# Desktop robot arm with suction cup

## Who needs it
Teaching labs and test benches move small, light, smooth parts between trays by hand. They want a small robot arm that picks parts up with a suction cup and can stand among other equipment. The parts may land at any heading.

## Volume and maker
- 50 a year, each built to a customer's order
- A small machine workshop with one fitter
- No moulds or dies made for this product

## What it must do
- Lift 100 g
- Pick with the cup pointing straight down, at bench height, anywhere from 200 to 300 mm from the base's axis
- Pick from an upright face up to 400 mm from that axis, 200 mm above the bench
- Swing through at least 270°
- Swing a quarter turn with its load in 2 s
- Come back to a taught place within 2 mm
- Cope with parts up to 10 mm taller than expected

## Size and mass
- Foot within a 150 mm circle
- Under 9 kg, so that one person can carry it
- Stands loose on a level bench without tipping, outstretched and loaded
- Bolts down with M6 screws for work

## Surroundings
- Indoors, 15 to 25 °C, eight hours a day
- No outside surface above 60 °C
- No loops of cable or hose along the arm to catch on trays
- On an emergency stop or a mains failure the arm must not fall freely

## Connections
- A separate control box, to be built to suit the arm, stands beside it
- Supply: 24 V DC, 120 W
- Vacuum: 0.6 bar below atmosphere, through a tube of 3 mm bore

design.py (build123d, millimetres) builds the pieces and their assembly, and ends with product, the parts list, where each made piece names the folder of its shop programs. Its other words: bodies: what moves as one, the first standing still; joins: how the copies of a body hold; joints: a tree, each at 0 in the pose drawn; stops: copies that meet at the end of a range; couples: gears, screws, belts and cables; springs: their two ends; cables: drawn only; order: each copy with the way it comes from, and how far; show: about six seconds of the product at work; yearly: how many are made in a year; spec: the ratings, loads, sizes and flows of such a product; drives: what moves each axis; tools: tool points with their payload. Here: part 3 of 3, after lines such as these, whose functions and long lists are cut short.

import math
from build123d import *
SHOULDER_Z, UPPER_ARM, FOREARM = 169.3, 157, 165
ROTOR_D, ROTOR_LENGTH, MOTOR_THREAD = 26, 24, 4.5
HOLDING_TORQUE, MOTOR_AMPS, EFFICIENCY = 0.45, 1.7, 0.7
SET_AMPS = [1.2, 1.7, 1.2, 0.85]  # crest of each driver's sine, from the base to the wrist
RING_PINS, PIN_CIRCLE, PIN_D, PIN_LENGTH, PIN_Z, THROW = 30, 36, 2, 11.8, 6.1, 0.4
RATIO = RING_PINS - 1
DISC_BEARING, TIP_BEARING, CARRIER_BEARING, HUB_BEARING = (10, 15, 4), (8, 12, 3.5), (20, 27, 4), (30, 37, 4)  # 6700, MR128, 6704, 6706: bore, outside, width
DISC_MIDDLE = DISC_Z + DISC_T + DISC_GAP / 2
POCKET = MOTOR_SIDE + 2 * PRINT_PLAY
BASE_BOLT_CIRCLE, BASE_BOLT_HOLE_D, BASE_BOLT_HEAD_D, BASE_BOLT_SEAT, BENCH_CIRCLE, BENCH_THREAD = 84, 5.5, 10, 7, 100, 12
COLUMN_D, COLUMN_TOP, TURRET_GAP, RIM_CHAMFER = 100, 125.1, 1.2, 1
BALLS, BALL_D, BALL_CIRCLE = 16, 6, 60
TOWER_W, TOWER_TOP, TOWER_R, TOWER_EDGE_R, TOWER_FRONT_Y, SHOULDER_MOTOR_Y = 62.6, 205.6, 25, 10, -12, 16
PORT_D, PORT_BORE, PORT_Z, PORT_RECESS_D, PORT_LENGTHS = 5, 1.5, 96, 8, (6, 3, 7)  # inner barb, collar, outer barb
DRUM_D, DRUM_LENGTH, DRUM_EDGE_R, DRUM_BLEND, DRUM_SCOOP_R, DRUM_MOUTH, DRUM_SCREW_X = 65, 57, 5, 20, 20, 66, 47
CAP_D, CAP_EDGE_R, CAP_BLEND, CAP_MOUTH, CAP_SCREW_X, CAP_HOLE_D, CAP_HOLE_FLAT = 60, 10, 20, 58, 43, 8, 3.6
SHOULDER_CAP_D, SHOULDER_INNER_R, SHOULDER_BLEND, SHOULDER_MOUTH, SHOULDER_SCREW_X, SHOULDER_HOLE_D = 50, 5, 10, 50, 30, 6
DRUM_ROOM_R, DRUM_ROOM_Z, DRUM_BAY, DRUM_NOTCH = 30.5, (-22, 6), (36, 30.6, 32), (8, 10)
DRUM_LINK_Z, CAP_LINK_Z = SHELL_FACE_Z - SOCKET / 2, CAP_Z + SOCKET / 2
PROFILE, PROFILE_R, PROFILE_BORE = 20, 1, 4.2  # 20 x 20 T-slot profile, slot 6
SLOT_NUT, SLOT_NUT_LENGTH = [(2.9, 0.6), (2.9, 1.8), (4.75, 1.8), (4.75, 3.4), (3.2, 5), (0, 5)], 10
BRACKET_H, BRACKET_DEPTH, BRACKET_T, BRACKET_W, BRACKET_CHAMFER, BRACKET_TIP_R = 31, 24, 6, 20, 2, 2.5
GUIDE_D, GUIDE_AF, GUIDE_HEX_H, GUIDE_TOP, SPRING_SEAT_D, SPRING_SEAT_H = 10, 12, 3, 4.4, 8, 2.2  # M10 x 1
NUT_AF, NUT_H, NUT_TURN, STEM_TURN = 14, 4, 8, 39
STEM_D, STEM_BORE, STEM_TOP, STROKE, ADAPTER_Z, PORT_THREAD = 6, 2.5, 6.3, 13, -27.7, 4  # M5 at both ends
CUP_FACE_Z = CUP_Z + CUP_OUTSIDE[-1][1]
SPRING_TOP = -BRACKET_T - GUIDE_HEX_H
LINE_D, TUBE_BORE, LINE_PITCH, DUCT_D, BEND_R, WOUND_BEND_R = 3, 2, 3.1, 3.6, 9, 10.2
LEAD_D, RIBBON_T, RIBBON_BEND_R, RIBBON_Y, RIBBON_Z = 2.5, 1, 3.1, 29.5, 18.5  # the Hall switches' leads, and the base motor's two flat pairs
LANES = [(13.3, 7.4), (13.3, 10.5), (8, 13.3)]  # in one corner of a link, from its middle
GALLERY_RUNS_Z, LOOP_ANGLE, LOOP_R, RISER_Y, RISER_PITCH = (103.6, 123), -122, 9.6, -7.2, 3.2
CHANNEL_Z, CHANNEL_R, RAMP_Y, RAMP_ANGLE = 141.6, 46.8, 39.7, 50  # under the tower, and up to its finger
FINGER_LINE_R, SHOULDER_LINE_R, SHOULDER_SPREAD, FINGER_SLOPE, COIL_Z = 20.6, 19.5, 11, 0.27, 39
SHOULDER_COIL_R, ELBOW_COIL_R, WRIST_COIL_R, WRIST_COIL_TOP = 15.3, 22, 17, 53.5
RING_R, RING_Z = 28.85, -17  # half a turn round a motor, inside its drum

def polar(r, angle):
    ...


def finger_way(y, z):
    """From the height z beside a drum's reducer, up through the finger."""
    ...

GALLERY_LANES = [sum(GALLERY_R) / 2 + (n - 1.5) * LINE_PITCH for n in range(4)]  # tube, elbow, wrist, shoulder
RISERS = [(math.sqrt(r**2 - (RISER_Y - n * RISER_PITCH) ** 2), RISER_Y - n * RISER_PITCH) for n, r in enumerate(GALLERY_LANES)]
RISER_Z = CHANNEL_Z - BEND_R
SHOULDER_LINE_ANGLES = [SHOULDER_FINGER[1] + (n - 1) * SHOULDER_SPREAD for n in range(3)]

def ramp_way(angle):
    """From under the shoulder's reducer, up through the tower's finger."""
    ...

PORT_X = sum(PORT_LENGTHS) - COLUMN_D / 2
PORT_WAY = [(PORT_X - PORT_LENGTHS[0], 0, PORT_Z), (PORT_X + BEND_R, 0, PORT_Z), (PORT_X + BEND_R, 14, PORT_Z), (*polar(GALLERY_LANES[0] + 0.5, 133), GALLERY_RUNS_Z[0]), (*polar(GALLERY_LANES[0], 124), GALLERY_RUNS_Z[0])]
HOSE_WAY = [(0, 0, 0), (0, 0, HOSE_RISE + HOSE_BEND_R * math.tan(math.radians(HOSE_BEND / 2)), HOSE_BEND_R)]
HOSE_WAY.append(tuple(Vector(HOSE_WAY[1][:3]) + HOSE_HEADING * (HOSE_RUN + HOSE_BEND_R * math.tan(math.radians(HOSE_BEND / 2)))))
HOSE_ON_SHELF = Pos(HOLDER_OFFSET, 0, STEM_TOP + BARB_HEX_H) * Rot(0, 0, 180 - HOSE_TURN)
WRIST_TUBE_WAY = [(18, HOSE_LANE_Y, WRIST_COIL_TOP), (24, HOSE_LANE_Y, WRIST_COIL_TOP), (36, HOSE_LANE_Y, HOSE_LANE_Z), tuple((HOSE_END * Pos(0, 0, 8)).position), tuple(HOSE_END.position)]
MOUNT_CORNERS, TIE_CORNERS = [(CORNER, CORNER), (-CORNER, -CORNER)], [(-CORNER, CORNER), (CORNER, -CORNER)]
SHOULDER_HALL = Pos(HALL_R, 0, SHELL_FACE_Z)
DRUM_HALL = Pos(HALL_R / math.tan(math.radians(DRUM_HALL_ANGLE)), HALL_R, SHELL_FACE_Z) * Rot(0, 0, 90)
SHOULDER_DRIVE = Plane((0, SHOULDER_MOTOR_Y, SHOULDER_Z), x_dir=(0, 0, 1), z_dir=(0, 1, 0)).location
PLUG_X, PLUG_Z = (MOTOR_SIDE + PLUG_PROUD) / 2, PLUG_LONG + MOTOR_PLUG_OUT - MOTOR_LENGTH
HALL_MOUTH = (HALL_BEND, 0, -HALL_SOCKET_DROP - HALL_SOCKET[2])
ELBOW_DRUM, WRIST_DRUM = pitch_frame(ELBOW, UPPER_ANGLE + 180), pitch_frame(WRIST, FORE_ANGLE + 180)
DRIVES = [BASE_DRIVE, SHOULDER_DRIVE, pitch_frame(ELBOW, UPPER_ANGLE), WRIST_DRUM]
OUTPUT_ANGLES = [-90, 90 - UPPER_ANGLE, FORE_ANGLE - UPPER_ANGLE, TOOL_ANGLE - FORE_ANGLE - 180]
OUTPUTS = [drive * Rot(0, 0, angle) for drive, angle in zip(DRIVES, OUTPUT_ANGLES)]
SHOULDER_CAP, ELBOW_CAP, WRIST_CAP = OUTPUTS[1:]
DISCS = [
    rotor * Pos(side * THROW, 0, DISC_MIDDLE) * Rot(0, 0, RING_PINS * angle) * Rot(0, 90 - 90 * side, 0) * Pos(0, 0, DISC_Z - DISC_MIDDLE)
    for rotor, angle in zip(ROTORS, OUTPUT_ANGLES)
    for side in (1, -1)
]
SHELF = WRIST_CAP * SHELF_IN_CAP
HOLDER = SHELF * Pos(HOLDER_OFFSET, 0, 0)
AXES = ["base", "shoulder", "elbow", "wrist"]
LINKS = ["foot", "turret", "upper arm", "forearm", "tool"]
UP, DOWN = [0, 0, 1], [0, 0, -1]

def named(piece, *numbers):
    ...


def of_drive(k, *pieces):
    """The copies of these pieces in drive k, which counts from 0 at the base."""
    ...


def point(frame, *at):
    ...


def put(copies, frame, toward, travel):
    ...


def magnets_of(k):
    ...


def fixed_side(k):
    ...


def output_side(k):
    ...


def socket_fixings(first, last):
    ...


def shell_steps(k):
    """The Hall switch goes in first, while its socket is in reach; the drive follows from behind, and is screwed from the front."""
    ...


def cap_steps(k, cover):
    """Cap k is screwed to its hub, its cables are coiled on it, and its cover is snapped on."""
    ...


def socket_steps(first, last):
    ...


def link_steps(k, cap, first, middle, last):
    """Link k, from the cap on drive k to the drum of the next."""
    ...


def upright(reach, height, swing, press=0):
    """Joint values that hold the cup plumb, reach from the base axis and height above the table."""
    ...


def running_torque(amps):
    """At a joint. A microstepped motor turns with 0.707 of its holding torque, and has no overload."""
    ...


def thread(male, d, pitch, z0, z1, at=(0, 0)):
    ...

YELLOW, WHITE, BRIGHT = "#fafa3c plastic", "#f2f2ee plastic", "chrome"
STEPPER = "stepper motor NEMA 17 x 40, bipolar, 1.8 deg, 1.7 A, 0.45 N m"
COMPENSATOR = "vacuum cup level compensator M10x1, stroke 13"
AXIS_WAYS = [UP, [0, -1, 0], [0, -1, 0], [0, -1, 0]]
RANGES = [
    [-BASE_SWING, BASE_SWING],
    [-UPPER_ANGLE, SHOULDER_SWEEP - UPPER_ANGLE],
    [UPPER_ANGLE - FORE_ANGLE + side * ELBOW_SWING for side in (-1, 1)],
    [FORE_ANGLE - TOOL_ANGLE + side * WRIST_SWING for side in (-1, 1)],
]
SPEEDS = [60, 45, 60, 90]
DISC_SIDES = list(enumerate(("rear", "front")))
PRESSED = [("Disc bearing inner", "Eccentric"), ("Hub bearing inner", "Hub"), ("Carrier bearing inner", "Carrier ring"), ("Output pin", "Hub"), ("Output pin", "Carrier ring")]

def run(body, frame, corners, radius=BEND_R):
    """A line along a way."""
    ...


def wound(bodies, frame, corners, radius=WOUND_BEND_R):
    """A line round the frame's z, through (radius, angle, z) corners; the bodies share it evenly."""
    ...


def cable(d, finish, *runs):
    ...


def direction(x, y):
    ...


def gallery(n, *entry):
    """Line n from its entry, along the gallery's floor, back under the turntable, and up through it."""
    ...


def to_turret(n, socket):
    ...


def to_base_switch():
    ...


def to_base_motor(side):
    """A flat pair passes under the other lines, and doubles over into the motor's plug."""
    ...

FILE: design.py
def under_tower(n, onward):
    x, y = RISERS[n]
    return run("turret", Location(), [(x, y, RISER_Z), (x, y, CHANNEL_Z), (onward[0][0], y, CHANNEL_Z), *onward])


def coil(k, start, level, r, hand, turns, onward):
    """A line from its finger at the (radius, angle) start, round the post of cap k, to the first corner of its way onward."""
    (_, y, z), tangent, low = onward[0], 8, COIL_Z + WOUND_BEND_R + 0.1 + level * LINE_PITCH
    leaves = 360 * hand * turns + math.degrees(math.asin(y / math.hypot(r, tangent)) - hand * math.atan2(tangent, r))
    corners = [(*start, COIL_Z), (*start, low), (r, start[1] + 90 * hand, low), (r, (360 * turns - 110) * hand, z), (r, leaves, z)]
    end = Vector(*polar(r, leaves), z)
    return wound(LINKS[k:k + 2], OUTPUTS[k], corners) + run(LINKS[k + 1], OUTPUTS[k], [tuple(end), tuple(end + Vector(*polar(tangent, leaves + 90 * hand))), *onward])


def cap_lane(n, mouth):
    return [(mouth, -LANES[n][0], CAP_LINK_Z + LANES[n][1])]


def drum_lane(n, corner, x):
    return [(along_link, corner * LANES[n][0], DRUM_LINK_Z + corner * LANES[n][1]) for along_link in (DRUM_MOUTH, x)]


def through_shoulder(n):
    """Line n from the turntable, through the tower's finger and the shoulder cap, into the upper arm."""
    angle = SHOULDER_LINE_ANGLES[n]
    return under_tower(n, ramp_way(angle)[1:]) + coil(1, (SHOULDER_LINE_R, angle - OUTPUT_ANGLES[1]), 2 - n, SHOULDER_COIL_R, 1, 2, cap_lane(2 - n, SHOULDER_MOUTH))


def on_finger(k, drum, y):
    """Radius and angle in cap k of a line that leaves the drum's finger at y."""
    x, y, _ = (OUTPUTS[k].inverse() * drum * Pos(FINGER_LINE_R, y, 0)).position
    return math.hypot(x, y), direction(x, y) % 360


def through_elbow(lane, y, level):
    """A line from its lane in the upper arm, through the drum's finger and the elbow cap, into the forearm."""
    return run("upper arm", ELBOW_DRUM, [*drum_lane(lane, -1, BAY_BEND_X), *finger_way(y, DRUM_LINK_Z + 1)]) + coil(2, on_finger(2, ELBOW_DRUM, y), level, ELBOW_COIL_R, 1, 3, cap_lane(level, CAP_MOUTH))


def round_motor(body, drum, start, end):
    """Round the motor from the angle start, and out through the notch to the plug at the angle end."""
    before = end - math.copysign(30, end - start)
    return wound([body], drum, [(RING_R, start, RING_TOP), (RING_R, start, RING_Z), (RING_R, before, RING_Z), (PLUG_X, end, RING_Z), (PLUG_X, end, PLUG_Z)])

def from_drum_switch(body, drum, end):
    """A Hall switch's lead, down its groove and round the motor."""
    x, y, z = point(DRUM_HALL, *HALL_MOUTH)
    ring = polar(RING_R, direction(x, y))
    return run(body, drum, [(x, y, z), (x, y, DRUM_ROOM_Z[1]), (*ring, RING_TOP + 2.5), (*ring, RING_TOP)]) + round_motor(body, drum, direction(x, y), end)


PAIR_Y = LINE_PITCH / 2
BAY_BEND_X, RING_TOP, RING_X = DRUM_BAY[0] - 4, RING_Z + WOUND_BEND_R + 0.1, math.sqrt(RING_R**2 - LANES[1][0] ** 2)
SHOULDER_PLUG_Y, NOTCH_Z, BESIDE_X = SHOULDER_MOTOR_Y + PLUG_Z, SHOULDER_Z + PLUG_X + 0.1, -POCKET / 2 - 3.5
SHOULDER_MOTOR_WAY = [(BESIDE_X, 20, CHANNEL_Z), (BESIDE_X, 20, NOTCH_Z + 4, 13), (-PAIR_Y, 9, NOTCH_Z + 4), (-PAIR_Y, -4, NOTCH_Z), (-PAIR_Y, SHOULDER_PLUG_Y, NOTCH_Z)]
SLEEVE_BLACK = "black rubber"

# Rails, from the controller's box (left out) through the base board's 22-pole socket:
#   24 V, 5 A, fused, feeds four 2 A chopper drivers, set as in SET_AMPS. The shoulder's motor then gives off 4.3 W, base
#   and elbow 2.2 W, the wrist 1.1 W, so none warms by more than 30 K. The motors have no brakes or encoders. The stop
#   button's relay, which drops out when the mains fail too, cuts the 24 V and leaves the vacuum on. It shorts the windings,
#   which then brake with up to 0.11 N m against the 0.08 that the outstretched arm puts on the shoulder's rotor: it sinks slowly.
#   5 V, 0.1 A, feeds the four Hall switches; each has a home input with its pull-up on the base board.
# Base motor: driver 1, a flat pair of 0.25 mm2 for each phase. Base Hall switch: input 1, its own three-core lead.
# Shoulder, elbow and wrist: drivers and inputs 2, 3 and 4, one line each. A line is seven loose cores of 0.05 mm strands in
# a braided sleeve: 4 x 0.25 mm2 for the motor, and 3 x 0.08 mm2 that leave the sleeve at the motor's plug for the Hall socket.
# No core is thicker than 1.1, so each rolls on nine diameters. The contacts are crimped beforehand and pass every duct;
# their housings are clipped on after threading. Those at the board and the Hall sockets are left out
# Vacuum: the box's pump and valve, the port in the column, one 3 x 2 polyurethane tube, the hollow stem, the cup.
# The tube runs through the hose elbow and grips a barb at either end; it is drawn between their tips
CABLES = [
    *[cable(RIBBON_T, SLEEVE_BLACK, to_base_motor(side)) for side in (-1, 1)],
    cable(LEAD_D, SLEEVE_BLACK, to_base_switch()),
    cable(LINE_D, SLEEVE_BLACK, to_turret(3, "shoulder"), under_tower(3, SHOULDER_MOTOR_WAY)),
    cable(LEAD_D, SLEEVE_BLACK, run("turret", SHOULDER_DRIVE, [point(SHOULDER_HALL, *HALL_MOUTH), (PLUG_X, 0, 17), (PLUG_X, 3, 8), (PLUG_X, 3, PLUG_Z)])),
    cable(LINE_D, SLEEVE_BLACK, to_turret(1, "elbow"), through_shoulder(1),
          run("upper arm", ELBOW_DRUM, [*drum_lane(1, -1, RING_X), (RING_X, -LANES[1][0], RING_TOP)]), round_motor("upper arm", ELBOW_DRUM, direction(RING_X, -LANES[1][0]), -176)),
    cable(LEAD_D, SLEEVE_BLACK, from_drum_switch("upper arm", ELBOW_DRUM, 176)),
    cable(LINE_D, SLEEVE_BLACK, to_turret(2, "wrist"), through_shoulder(2), through_elbow(0, -PAIR_Y, 1),
          run("forearm", WRIST_DRUM, [*drum_lane(1, 1, PLUG_X), (PLUG_X, LANES[1][0], 0), (PLUG_X, -PAIR_Y, RING_Z), (PLUG_X, -PAIR_Y, PLUG_Z)])),
    cable(LEAD_D, SLEEVE_BLACK, from_drum_switch("forearm", WRIST_DRUM, 4)),
    cable(LINE_D, WHITE, run("foot", Location(), [(PORT_X, 0, PORT_Z), *PORT_WAY[1:]]), gallery(0, (GALLERY_LANES[0], direction(*PORT_WAY[-1][:2]), GALLERY_RUNS_Z[0])), through_shoulder(0), through_elbow(2, PAIR_Y, 0),
          run("forearm", WRIST_DRUM, [*drum_lane(0, 1, BAY_BEND_X), *finger_way(PAIR_Y, DRUM_LINK_Z + LANES[0][1])]),
          coil(3, on_finger(3, WRIST_DRUM, PAIR_Y), 0, WRIST_COIL_R, -1, 1, WRIST_TUBE_WAY[1:])[:-1], run("stem", SHELF * HOSE_ON_SHELF, HOSE_WAY[::-1])[:-1]),
]

product = {
    "name": "Four-axis desktop arm with suction cup",
    "yearly": 50,
    "pieces": {
        "Plinth": {"folder": "plinth", "material": "mild steel S235", "finish": "#e6e5e0 paint", "threads": [thread(False, 6, 1, 0, BENCH_THREAD, polar(BENCH_CIRCLE / 2, a)) for a in range(45, 360, 90)]},
        "Plinth cover": {"folder": "plinth_cover", "material": "PA12", "finish": "black plastic"},
        "Column": {"folder": "column", "material": "PA12", "finish": YELLOW},
        "Turntable": {"folder": "turntable", "material": "PA12", "finish": YELLOW},
        "Tower": {"folder": "tower", "material": "PA12", "finish": YELLOW},
        "Shoulder cap": {"folder": "shoulder_cap", "material": "PA12", "finish": YELLOW},
        "Elbow cap": {"folder": "elbow_cap", "material": "PA12", "finish": YELLOW},
        "Wrist cap": {"folder": "wrist_cap", "material": "PA12", "finish": YELLOW},
        "Shoulder cover": {"folder": "shoulder_cover", "material": "PA12", "finish": YELLOW},
        "Cap cover": {"folder": "cap_cover", "material": "PA12", "finish": YELLOW},
        "Drum": {"folder": "drum", "material": "PA12", "finish": YELLOW},
        "Bracket": {"folder": "bracket", "material": "PA12", "finish": "black plastic"},
        "Link core": {"folder": "link_core", "material": "aluminium 6063-T6", "finish": "aluminium"},
        "Link cover": {"folder": "link_cover", "material": "PA12", "finish": "#dcdee0 plastic"},
        "Tool stub": {"folder": "tool_stub", "material": "aluminium 6063-T6", "finish": "aluminium"},
        "Race": {"folder": "race", "material": "bearing steel 100Cr6", "finish": "steel"},
        "Ball cage": {"folder": "ball_cage", "material": "acetal (POM)", "finish": WHITE},
        "Preload plate": {"folder": "preload_plate", "material": "stainless steel 304", "finish": "stainless steel"},
        "Base board": {"folder": "base_board", "material": "FR4", "finish": "green plastic"},
        "Pin housing": {"folder": "pin_housing", "material": "aluminium 6061-T6", "finish": "aluminium"},
        "Bearing housing": {"folder": "bearing_housing", "material": "aluminium 6061-T6", "finish": "aluminium"},
        "Eccentric": {"folder": "eccentric", "material": "alloy steel 42CrMo4", "finish": "steel"},
        "Cycloid disc": {"folder": "cycloid_disc", "material": "wear steel 450 HB", "finish": "steel"},
        "Disc spacer": {"folder": "disc_spacer", "material": "acetal (POM)", "finish": WHITE},
        "Carrier ring": {"folder": "carrier_ring", "material": "aluminium 7075-T6", "finish": "aluminium"},
        "Output sleeve": {"folder": "output_sleeve", "material": "phosphor bronze", "finish": "bronze"},
        "Hub": {"folder": "hub", "material": "aluminium 7075-T6", "finish": "aluminium"},
        "Spring": {"folder": "spring", "material": "stainless steel 304", "finish": "stainless steel"},
        "Motor": {"bought": STEPPER, "finish": "#949d99 paint", "material": "steel", "grams": 215, "threads": [thread(False, 3, 0.5, 0, -MOTOR_THREAD, corner) for corner in MOUNT_CORNERS + TIE_CORNERS]},
        "Rotor": {"bought": STEPPER, "finish": "steel", "material": "steel", "grams": 65},
        "Motor plug": {"bought": "keyed crimp housing for the stepper's connector, 2 mm pitch, 2 A", "finish": WHITE, "material": "plastic", "grams": 0.2},
        "Ring pin": {"bought": "hardened needle roller DIN 5402 2 x 11.8, graded", "finish": "steel", "material": "bearing steel 100Cr6", "grams": 0.29},
        "Output pin": {"bought": "hardened dowel pin ISO 8734 3 m6 x 16", "finish": "steel", "material": "hardened steel", "grams": 0.9},
        **{f"{place} bearing {ring}": {"bought": f"ball bearing {number} {size[0]}x{size[1]}x{size[2]}", "finish": "steel", "material": "bearing steel 100Cr6", "grams": grams * share}
           for place, number, size, grams in (("Disc", "6700-2RS C3", DISC_BEARING, 1.9), ("Tip", "MR128-2RS", TIP_BEARING, 1), ("Carrier", "6704-2RS", CARRIER_BEARING, 5.9), ("Hub", "6706-2RS", HUB_BEARING, 7.5))
           for ring, share in (("inner", 0.4), ("outer", 0.6))},
        "Wave spring": {"bought": "wave spring washer 26.8 x 24.2, 2.2 high when free, 30 N at 1", "finish": "blackened steel", "material": "spring steel", "grams": 0.25},
        "Disc springs": {"bought": "ten disc springs DIN 2093 A 8 in series, 6 high when free, 210 N at 4.5", "finish": "blackened steel", "material": "spring steel", "grams": 1.1},
        "Set screw": {"bought": "ISO4026 M2.5x3"},
        "Tie screw": {"bought": "ISO7380 M3x30"},
        "Mount screw": {"bought": "ISO7380 M3x35"},
        "Cap screw": {"bought": "ISO4762 M3x12", "finish": "zinc steel"},
        "Cap washer": {"bought": "penny washer 3.2 x 12 x 1", "finish": "zinc steel", "material": "steel", "grams": 0.8},
        "Turntable screw": {"bought": "socket shoulder screw 4 x 10, M3", "finish": "steel", "material": "steel", "grams": 2.2, "threads": [thread(True, 3, 0.5, 0, -7)]},
        "Washer": {"bought": "ISO7089 M3", "finish": "zinc steel"},
        "Socket screw": {"bought": "ISO4762 M4x8", "finish": "zinc steel"},
        "Tower screw": {"bought": "ISO4762 M4x12"},
        "Bracket screw": {"bought": "ISO7380 M4x8", "finish": "zinc steel"},
        "Base screw": {"bought": "ISO4762 M5x60", "finish": "zinc steel"},
        "Base nut": {"bought": "ISO7040 M5", "finish": "zinc steel"},
        "Insert": {"bought": "INSERT M4x6"},
        "Board insert": {"bought": "INSERT M3x4"},
        "Cover screw": {"bought": "ISO7380 M3x6"},
        "Board screw": {"bought": "ISO7380 M3x6"},
        "Dowel": {"bought": "ISO2338 4x12"},
        "Ball": {"bought": "BALL 6"},
        "Magnet": {"bought": "MAGNET 4x3"},
        "Slot nut": {"bought": "T-slot nut M4 for slot 6", "finish": "zinc steel", "material": "steel", "grams": 2.2, "threads": [thread(False, 4, 0.7, PROFILE / 2 - SLOT_NUT[0][1], PROFILE / 2 - SLOT_NUT[-1][1])]},
        "Hall switch": {"bought": "Hall switch DRV5023AJ TO-92, 5 V 3 mA, open drain", "finish": "black plastic", "material": "plastic", "grams": 0.1},
        "Hall socket": {"bought": "keyed socket, 3 poles, 1.25 mm pitch", "finish": WHITE, "material": "plastic", "grams": 0.1},
        "Controller socket": {"bought": "socket JST B22B-PUDSS, 22 poles, 24 V 3 A", "finish": WHITE, "material": "plastic", "grams": 1.4},
        "Vacuum port": {"bought": "barbed tube reducer, 3 to 2 mm bore", "finish": "brass", "material": "brass", "grams": 0.7},
        "Holder guide": {"bought": COMPENSATOR, "finish": BRIGHT, "material": "brass", "grams": 7, "threads": [thread(True, GUIDE_D, 1, -BRACKET_T, GUIDE_TOP)]},
        "Holder stem": {"bought": COMPENSATOR, "finish": BRIGHT, "material": "stainless steel 303", "grams": 7, "threads": [thread(True, 5, 0.8, ADAPTER_Z, ADAPTER_Z - PORT_THREAD), thread(False, 5, 0.8, STEM_TOP, STEM_TOP - PORT_THREAD - 1)]},
        "Holder nut": {"bought": "panel nut M10x1, 14 across flats", "finish": BRIGHT, "material": "brass", "grams": 3, "threads": [thread(False, GUIDE_D, 1, 0, NUT_H)]},
        "Cup adapter": {"bought": "suction cup fitting, M5 female, with sealing ring", "finish": BRIGHT, "material": "aluminium", "grams": 4, "threads": [thread(False, 5, 0.8, ADAPTER_Z, ADAPTER_Z - PORT_THREAD - 1)]},
        "Hose barb": {"bought": "hose barb M5 for tube of 2 mm bore, with sealing ring", "finish": BRIGHT, "material": "brass", "grams": 2, "threads": [thread(True, 5, 0.8, STEM_TOP, STEM_TOP - PORT_THREAD)]},
        "Hose elbow": {"bought": "moulded silicone hose elbow 6 x 2.5", "finish": WHITE, "material": "silicone", "grams": 0.4},
        "Suction cup": {"bought": "bellows suction cup 20, silicone", "finish": WHITE, "material": "silicone", "grams": 1.7},
    },
    "bodies": {
        "foot": ["Plinth-1", "Column-1", *fixed_side(0)],
        "turret": [*output_side(0), "Turntable-1", "Race-2", "Preload plate-1", "Disc springs-1", "Turntable screw-1", "Tower-1", *named("Dowel", 3, 4), *named("Insert", 1, 2, 3, 4), *named("Tower screw", 1, 2, 3, 4), *fixed_side(1)],
        "upper arm": [*output_side(1), "Shoulder cap-1", "Shoulder cover-1", "Cap screw-1", "Cap washer-1", "Link core-1", "Link cover-1", "Drum-1", *socket_fixings(1, 6), *fixed_side(2)],
        "forearm": [*output_side(2), "Elbow cap-1", "Cap cover-1", "Cap screw-2", "Cap washer-2", "Link core-2", "Link cover-2", "Drum-2", *socket_fixings(7, 13), *fixed_side(3)],
        "tool": [*output_side(3), "Wrist cap-1", "Cap cover-2", "Cap screw-3", "Cap washer-3", "Tool stub-1", *socket_fixings(14, 17), "Bracket-1", *named("Bracket screw", 1, 2), *named("Slot nut", 18, 19), "Holder guide-1", "Holder nut-1", "Spring-1"],
        "stem": ["Holder stem-1", "Cup adapter-1", "Suction cup-1", "Hose barb-1", "Hose elbow-1"],
        **{f"{axis} rotor": of_drive(k, "Rotor", "Eccentric", "Set screw", "Disc bearing inner", "Tip bearing inner") for k, axis in enumerate(AXES)},
        **{f"{axis} {side} disc": [of_drive(k, piece)[n] for piece in ("Cycloid disc", "Disc bearing outer")] for k, axis in enumerate(AXES) for n, side in DISC_SIDES},
    },
    "joins": [
        # the knurled inserts are melted in, not pressed cold
        *[[insert, "Tower-1", "press"] for insert in named("Insert", 1, 2, 3, 4)],
        *[[insert, "Plinth cover-1", "press"] for insert in named("Board insert", 1, 2)],
        *[[dowel, "Plinth-1", "press"] for dowel in named("Dowel", 1, 2)],  # m6 in H7; the turret's two are shut in
        *[[f"Hall switch-{n}", shell, "glue"] for n, shell in enumerate(["Column-1", "Tower-1", "Drum-1", "Drum-2"], 1)],
        *[[f"Hall socket-{n}", f"Hall switch-{n}", "solder"] for n in range(1, 5)],
        *[[f"Motor plug-{n}", f"Motor-{n}", "press"] for n in range(1, 5)],  # a friction lock
        *[[magnet, cap, "glue"] for k, cap in enumerate(["Turntable-1", "Shoulder cap-1", "Elbow cap-1", "Wrist cap-1"]) for magnet in magnets_of(k)],
        *[[cover, cap, "snap"] for cover, cap in (("Shoulder cover-1", "Shoulder cap-1"), ("Cap cover-1", "Elbow cap-1"), ("Cap cover-2", "Wrist cap-1"))],
        *[[f"Link cover-{n}", f"Link core-{n}", "glue"] for n in (1, 2)],
        ["Race-1", "Column-1", "glue"],
        ["Race-2", "Turntable-1", "glue"],
        ["Vacuum port-1", "Column-1", "glue"],
        ["Controller socket-1", "Base board-1", "solder"],
        ["Suction cup-1", "Cup adapter-1", "snap"],
        ["Hose elbow-1", "Hose barb-1", "press"],
        *[[f"Disc bearing outer-{n}", f"Cycloid disc-{n}", "press"] for n in range(1, 9)],
        *[[copy, f"{seat}-{k + 1}", "press"] for k in range(4) for piece, seat in PRESSED for copy in of_drive(k, piece)],
        *[[ring, f"{seat}-{k + 1}", "press"] for k in range(4) for ring, seat in zip(of_drive(k, "Tip bearing outer"), ("Carrier ring", "Hub"))],
        *[[f"Hub bearing outer-{n}", f"Bearing housing-{n}", "glue"] for n in range(1, 5)],  # retaining compound
    ],
    "joints": [
        *[{"name": axis, "type": "hinge", "on": LINKS[k], "moves": LINKS[k + 1], "at": point(DRIVES[k], 0, 0, DISC_MIDDLE), "axis": AXIS_WAYS[k], "range": RANGES[k]} for k, axis in enumerate(AXES)],
        {"name": "stem", "type": "slide", "on": "tool", "moves": "stem", "at": point(HOLDER, 0, 0, 0), "axis": UP, "range": [0, STROKE]},
        *[{"name": f"{axis} rotor", "type": "hinge", "on": LINKS[k], "moves": f"{axis} rotor", "at": point(DRIVES[k], 0, 0, 0), "axis": AXIS_WAYS[k]} for k, axis in enumerate(AXES)],
        *[{"name": f"{axis} {side} disc", "type": "hinge", "on": f"{axis} rotor", "moves": f"{axis} {side} disc", "at": point(DISCS[2 * k + n], 0, 0, DISC_BEARING[2] / 2), "axis": AXIS_WAYS[k]} for k, axis in enumerate(AXES) for n, side in DISC_SIDES],
    ],
    "couples": [
        *[{"follows": f"{axis} rotor", "drive": axis, "ratio": -RATIO, "between": [of_drive(k, "Cycloid disc")[0], of_drive(k, "Output sleeve")[0]]} for k, axis in enumerate(AXES)],
        *[{"follows": f"{axis} {side} disc", "drive": axis, "ratio": RING_PINS, "between": [of_drive(k, "Cycloid disc")[n], of_drive(k, "Output sleeve")[0]]} for k, axis in enumerate(AXES) for n, side in DISC_SIDES],
    ],
    "stops": [{"joint": "stem", "at": at, "between": ["Holder stem-1", "Holder guide-1"]} for at in (0, STROKE)],
    "springs": [{"copy": "Spring-1", "from": ["tool", point(HOLDER, 0, 0, SPRING_TOP)], "to": ["stem", point(HOLDER, 0, 0, ADAPTER_Z)]}],
    # Outstretched with its payload, the arm asks 4 N m of the shoulder, and 0.4 more to reach its speed in 0.25 s; it has
    # 1.5 times that. rated: at the driver's set current; peak: at the motor's full current
    "drives": [
        {"joint": axis, "by": of_drive(k, "Motor", "Rotor"), "rated": running_torque(SET_AMPS[k]), "peak": running_torque(MOTOR_AMPS), "speed": SPEEDS[k], "brake": False}
        for k, axis in enumerate(AXES)
    ],
    # 0.6 bar of vacuum on the bellows' waist lifts 5 N, five times the payload
    "tools": [{"on": "Suction cup-1", "at": point(HOLDER, 0, 0, CUP_FACE_Z), "payload_kg": 0.1}],
    # Set screws, mount screws and the four central screws go in with threadlocker. The set screws are tightened through the
    # pin housing's notch and the hub's hole, with the gears seated; then the bearing housing goes on. Cables and tube are
    # threaded as each shell goes on, and coiled on the open caps.
    "order": [
        {"put": ["Column-1"]},
        *shell_steps(0),
        {"put": ["Race-1"], "from": UP, "travel": 20},
        {"put": ["Ball cage-1"], "from": UP, "travel": 20},
        {"put": named("Ball", *range(1, BALLS + 1)), "from": UP, "travel": 20},
        {"group": "turret shell", "steps": [
            {"put": ["Turntable-1"]},
            {"put": ["Race-2", "Magnet-1"], "from": DOWN, "travel": 20},
            {"put": [*named("Dowel", 3, 4), "Preload plate-1"], "from": UP, "travel": 15},
            {"group": "tower", "steps": [{"put": ["Tower-1"]}, {"put": named("Insert", 1, 2, 3, 4), "from": DOWN, "travel": 12}]},
            {"put": ["@tower"], "from": UP, "travel": 15},
            {"put": named("Tower screw", 1, 2, 3, 4), "from": DOWN, "travel": 30},
        ]},
        {"put": ["@turret shell"], "from": UP, "travel": 25},
        *[{"put": [copy], "path": [[0, 0, 25], [0, -COLUMN_D, 0]]} for copy in ("Disc springs-1", "Turntable screw-1")],  # through the empty pocket
        *shell_steps(1),
        {"put": ["Vacuum port-1"], "from": [-1, 0, 0], "travel": 20},
        *[put([f"Base nut-{n + 1}"], Rot(0, 0, 90 * n), (1, 0, 0), 20) for n in range(4)],
        {"group": "plinth", "steps": [{"put": ["Plinth-1"]}, {"put": named("Dowel", 1, 2), "from": UP, "travel": 15}]},
        {"put": ["@plinth"], "from": DOWN, "travel": 15},
        {"put": named("Base screw", 1, 2, 3, 4), "from": DOWN, "travel": 70},
        {"group": "board", "steps": [
            {"put": ["Plinth cover-1"]},
            {"put": named("Board insert", 1, 2), "from": UP, "travel": 10},
            {"put": ["Base board-1"], "from": UP, "travel": 10},
            {"put": ["Controller socket-1"], "from": UP, "travel": 10},
            {"put": named("Board screw", 1, 2), "from": UP, "travel": 20},
        ]},
        {"put": ["@board"], "from": DOWN, "travel": 25},
        {"put": named("Cover screw", 1, 2, 3, 4), "from": DOWN, "travel": 15},
        *link_steps(1, "Shoulder cap-1", 1, 3, 6),
        *cap_steps(1, "Shoulder cover-1"),
        *link_steps(2, "Elbow cap-1", 7, 10, 13),
        *cap_steps(2, "Cap cover-1"),
        {"group": "tool link", "steps": [
            {"put": ["Tool stub-1"]},
            {"put": named("Slot nut", 14, 15, 16, 17), "from": UP, "travel": 25},
            *[{"put": [nut], "from": DOWN, "travel": 35} for nut in named("Slot nut", 18, 19)],
            {"put": ["Wrist cap-1"], "from": UP, "travel": 35},
            put(magnets_of(3), WRIST_CAP, DOWN, 20),
            *socket_steps(14, 17),
            put(["Bracket-1"], SHELF, (1, 0, 0), 15),
            put(named("Bracket screw", 1, 2), SHELF, (1, 0, 0), 30),
        ]},
        put(["@tool link"], WRIST_CAP, UP, 25),
        *cap_steps(3, "Cap cover-2"),
        {"group": "cup holder", "steps": [
            {"put": ["Holder guide-1", "Holder stem-1"]},
            {"put": ["Spring-1"], "from": DOWN, "travel": 30},
            {"put": ["Cup adapter-1"], "from": DOWN, "travel": 10},
            {"put": ["Suction cup-1"], "from": DOWN, "travel": 12},
            {"put": ["Holder nut-1"], "from": UP, "travel": 10},
            {"put": ["Hose barb-1"], "from": UP, "travel": 10},
            {"put": ["Hose elbow-1"], "from": UP, "travel": 10},
        ]},
        put(["@cup holder"], SHELF, (1, 0, 0), 25),
    ],
    "cables": CABLES,
    "show": [
        {"move": upright(250, 50, -42), "seconds": 0.9},
        {"move": upright(250, 4, -40), "seconds": 0.5},
        {"move": upright(250, 4, -40, 4), "seconds": 0.3},
        {"move": upright(300, 170, 15), "seconds": 1.3},
        {"move": upright(190, 60, 115), "seconds": 2},
        {"move": upright(190, 4, 115), "seconds": 0.6},
        {"move": upright(190, 4, 115, 4), "seconds": 0.3},
        {"move": upright(200, 60, 115), "seconds": 0.6},
    ],
    "spec": {
        "size": [292, None, 336], "grams": 8100, "volts": 24, "watts": 120,
        "flows": [{"of": "air", "bar": -0.6, "in": point(HOLDER, 0, 0, CUP_FACE_Z + 1), "out": [1 - COLUMN_D / 2, 0, PORT_Z], "bore": PORT_BORE}],
    },
}
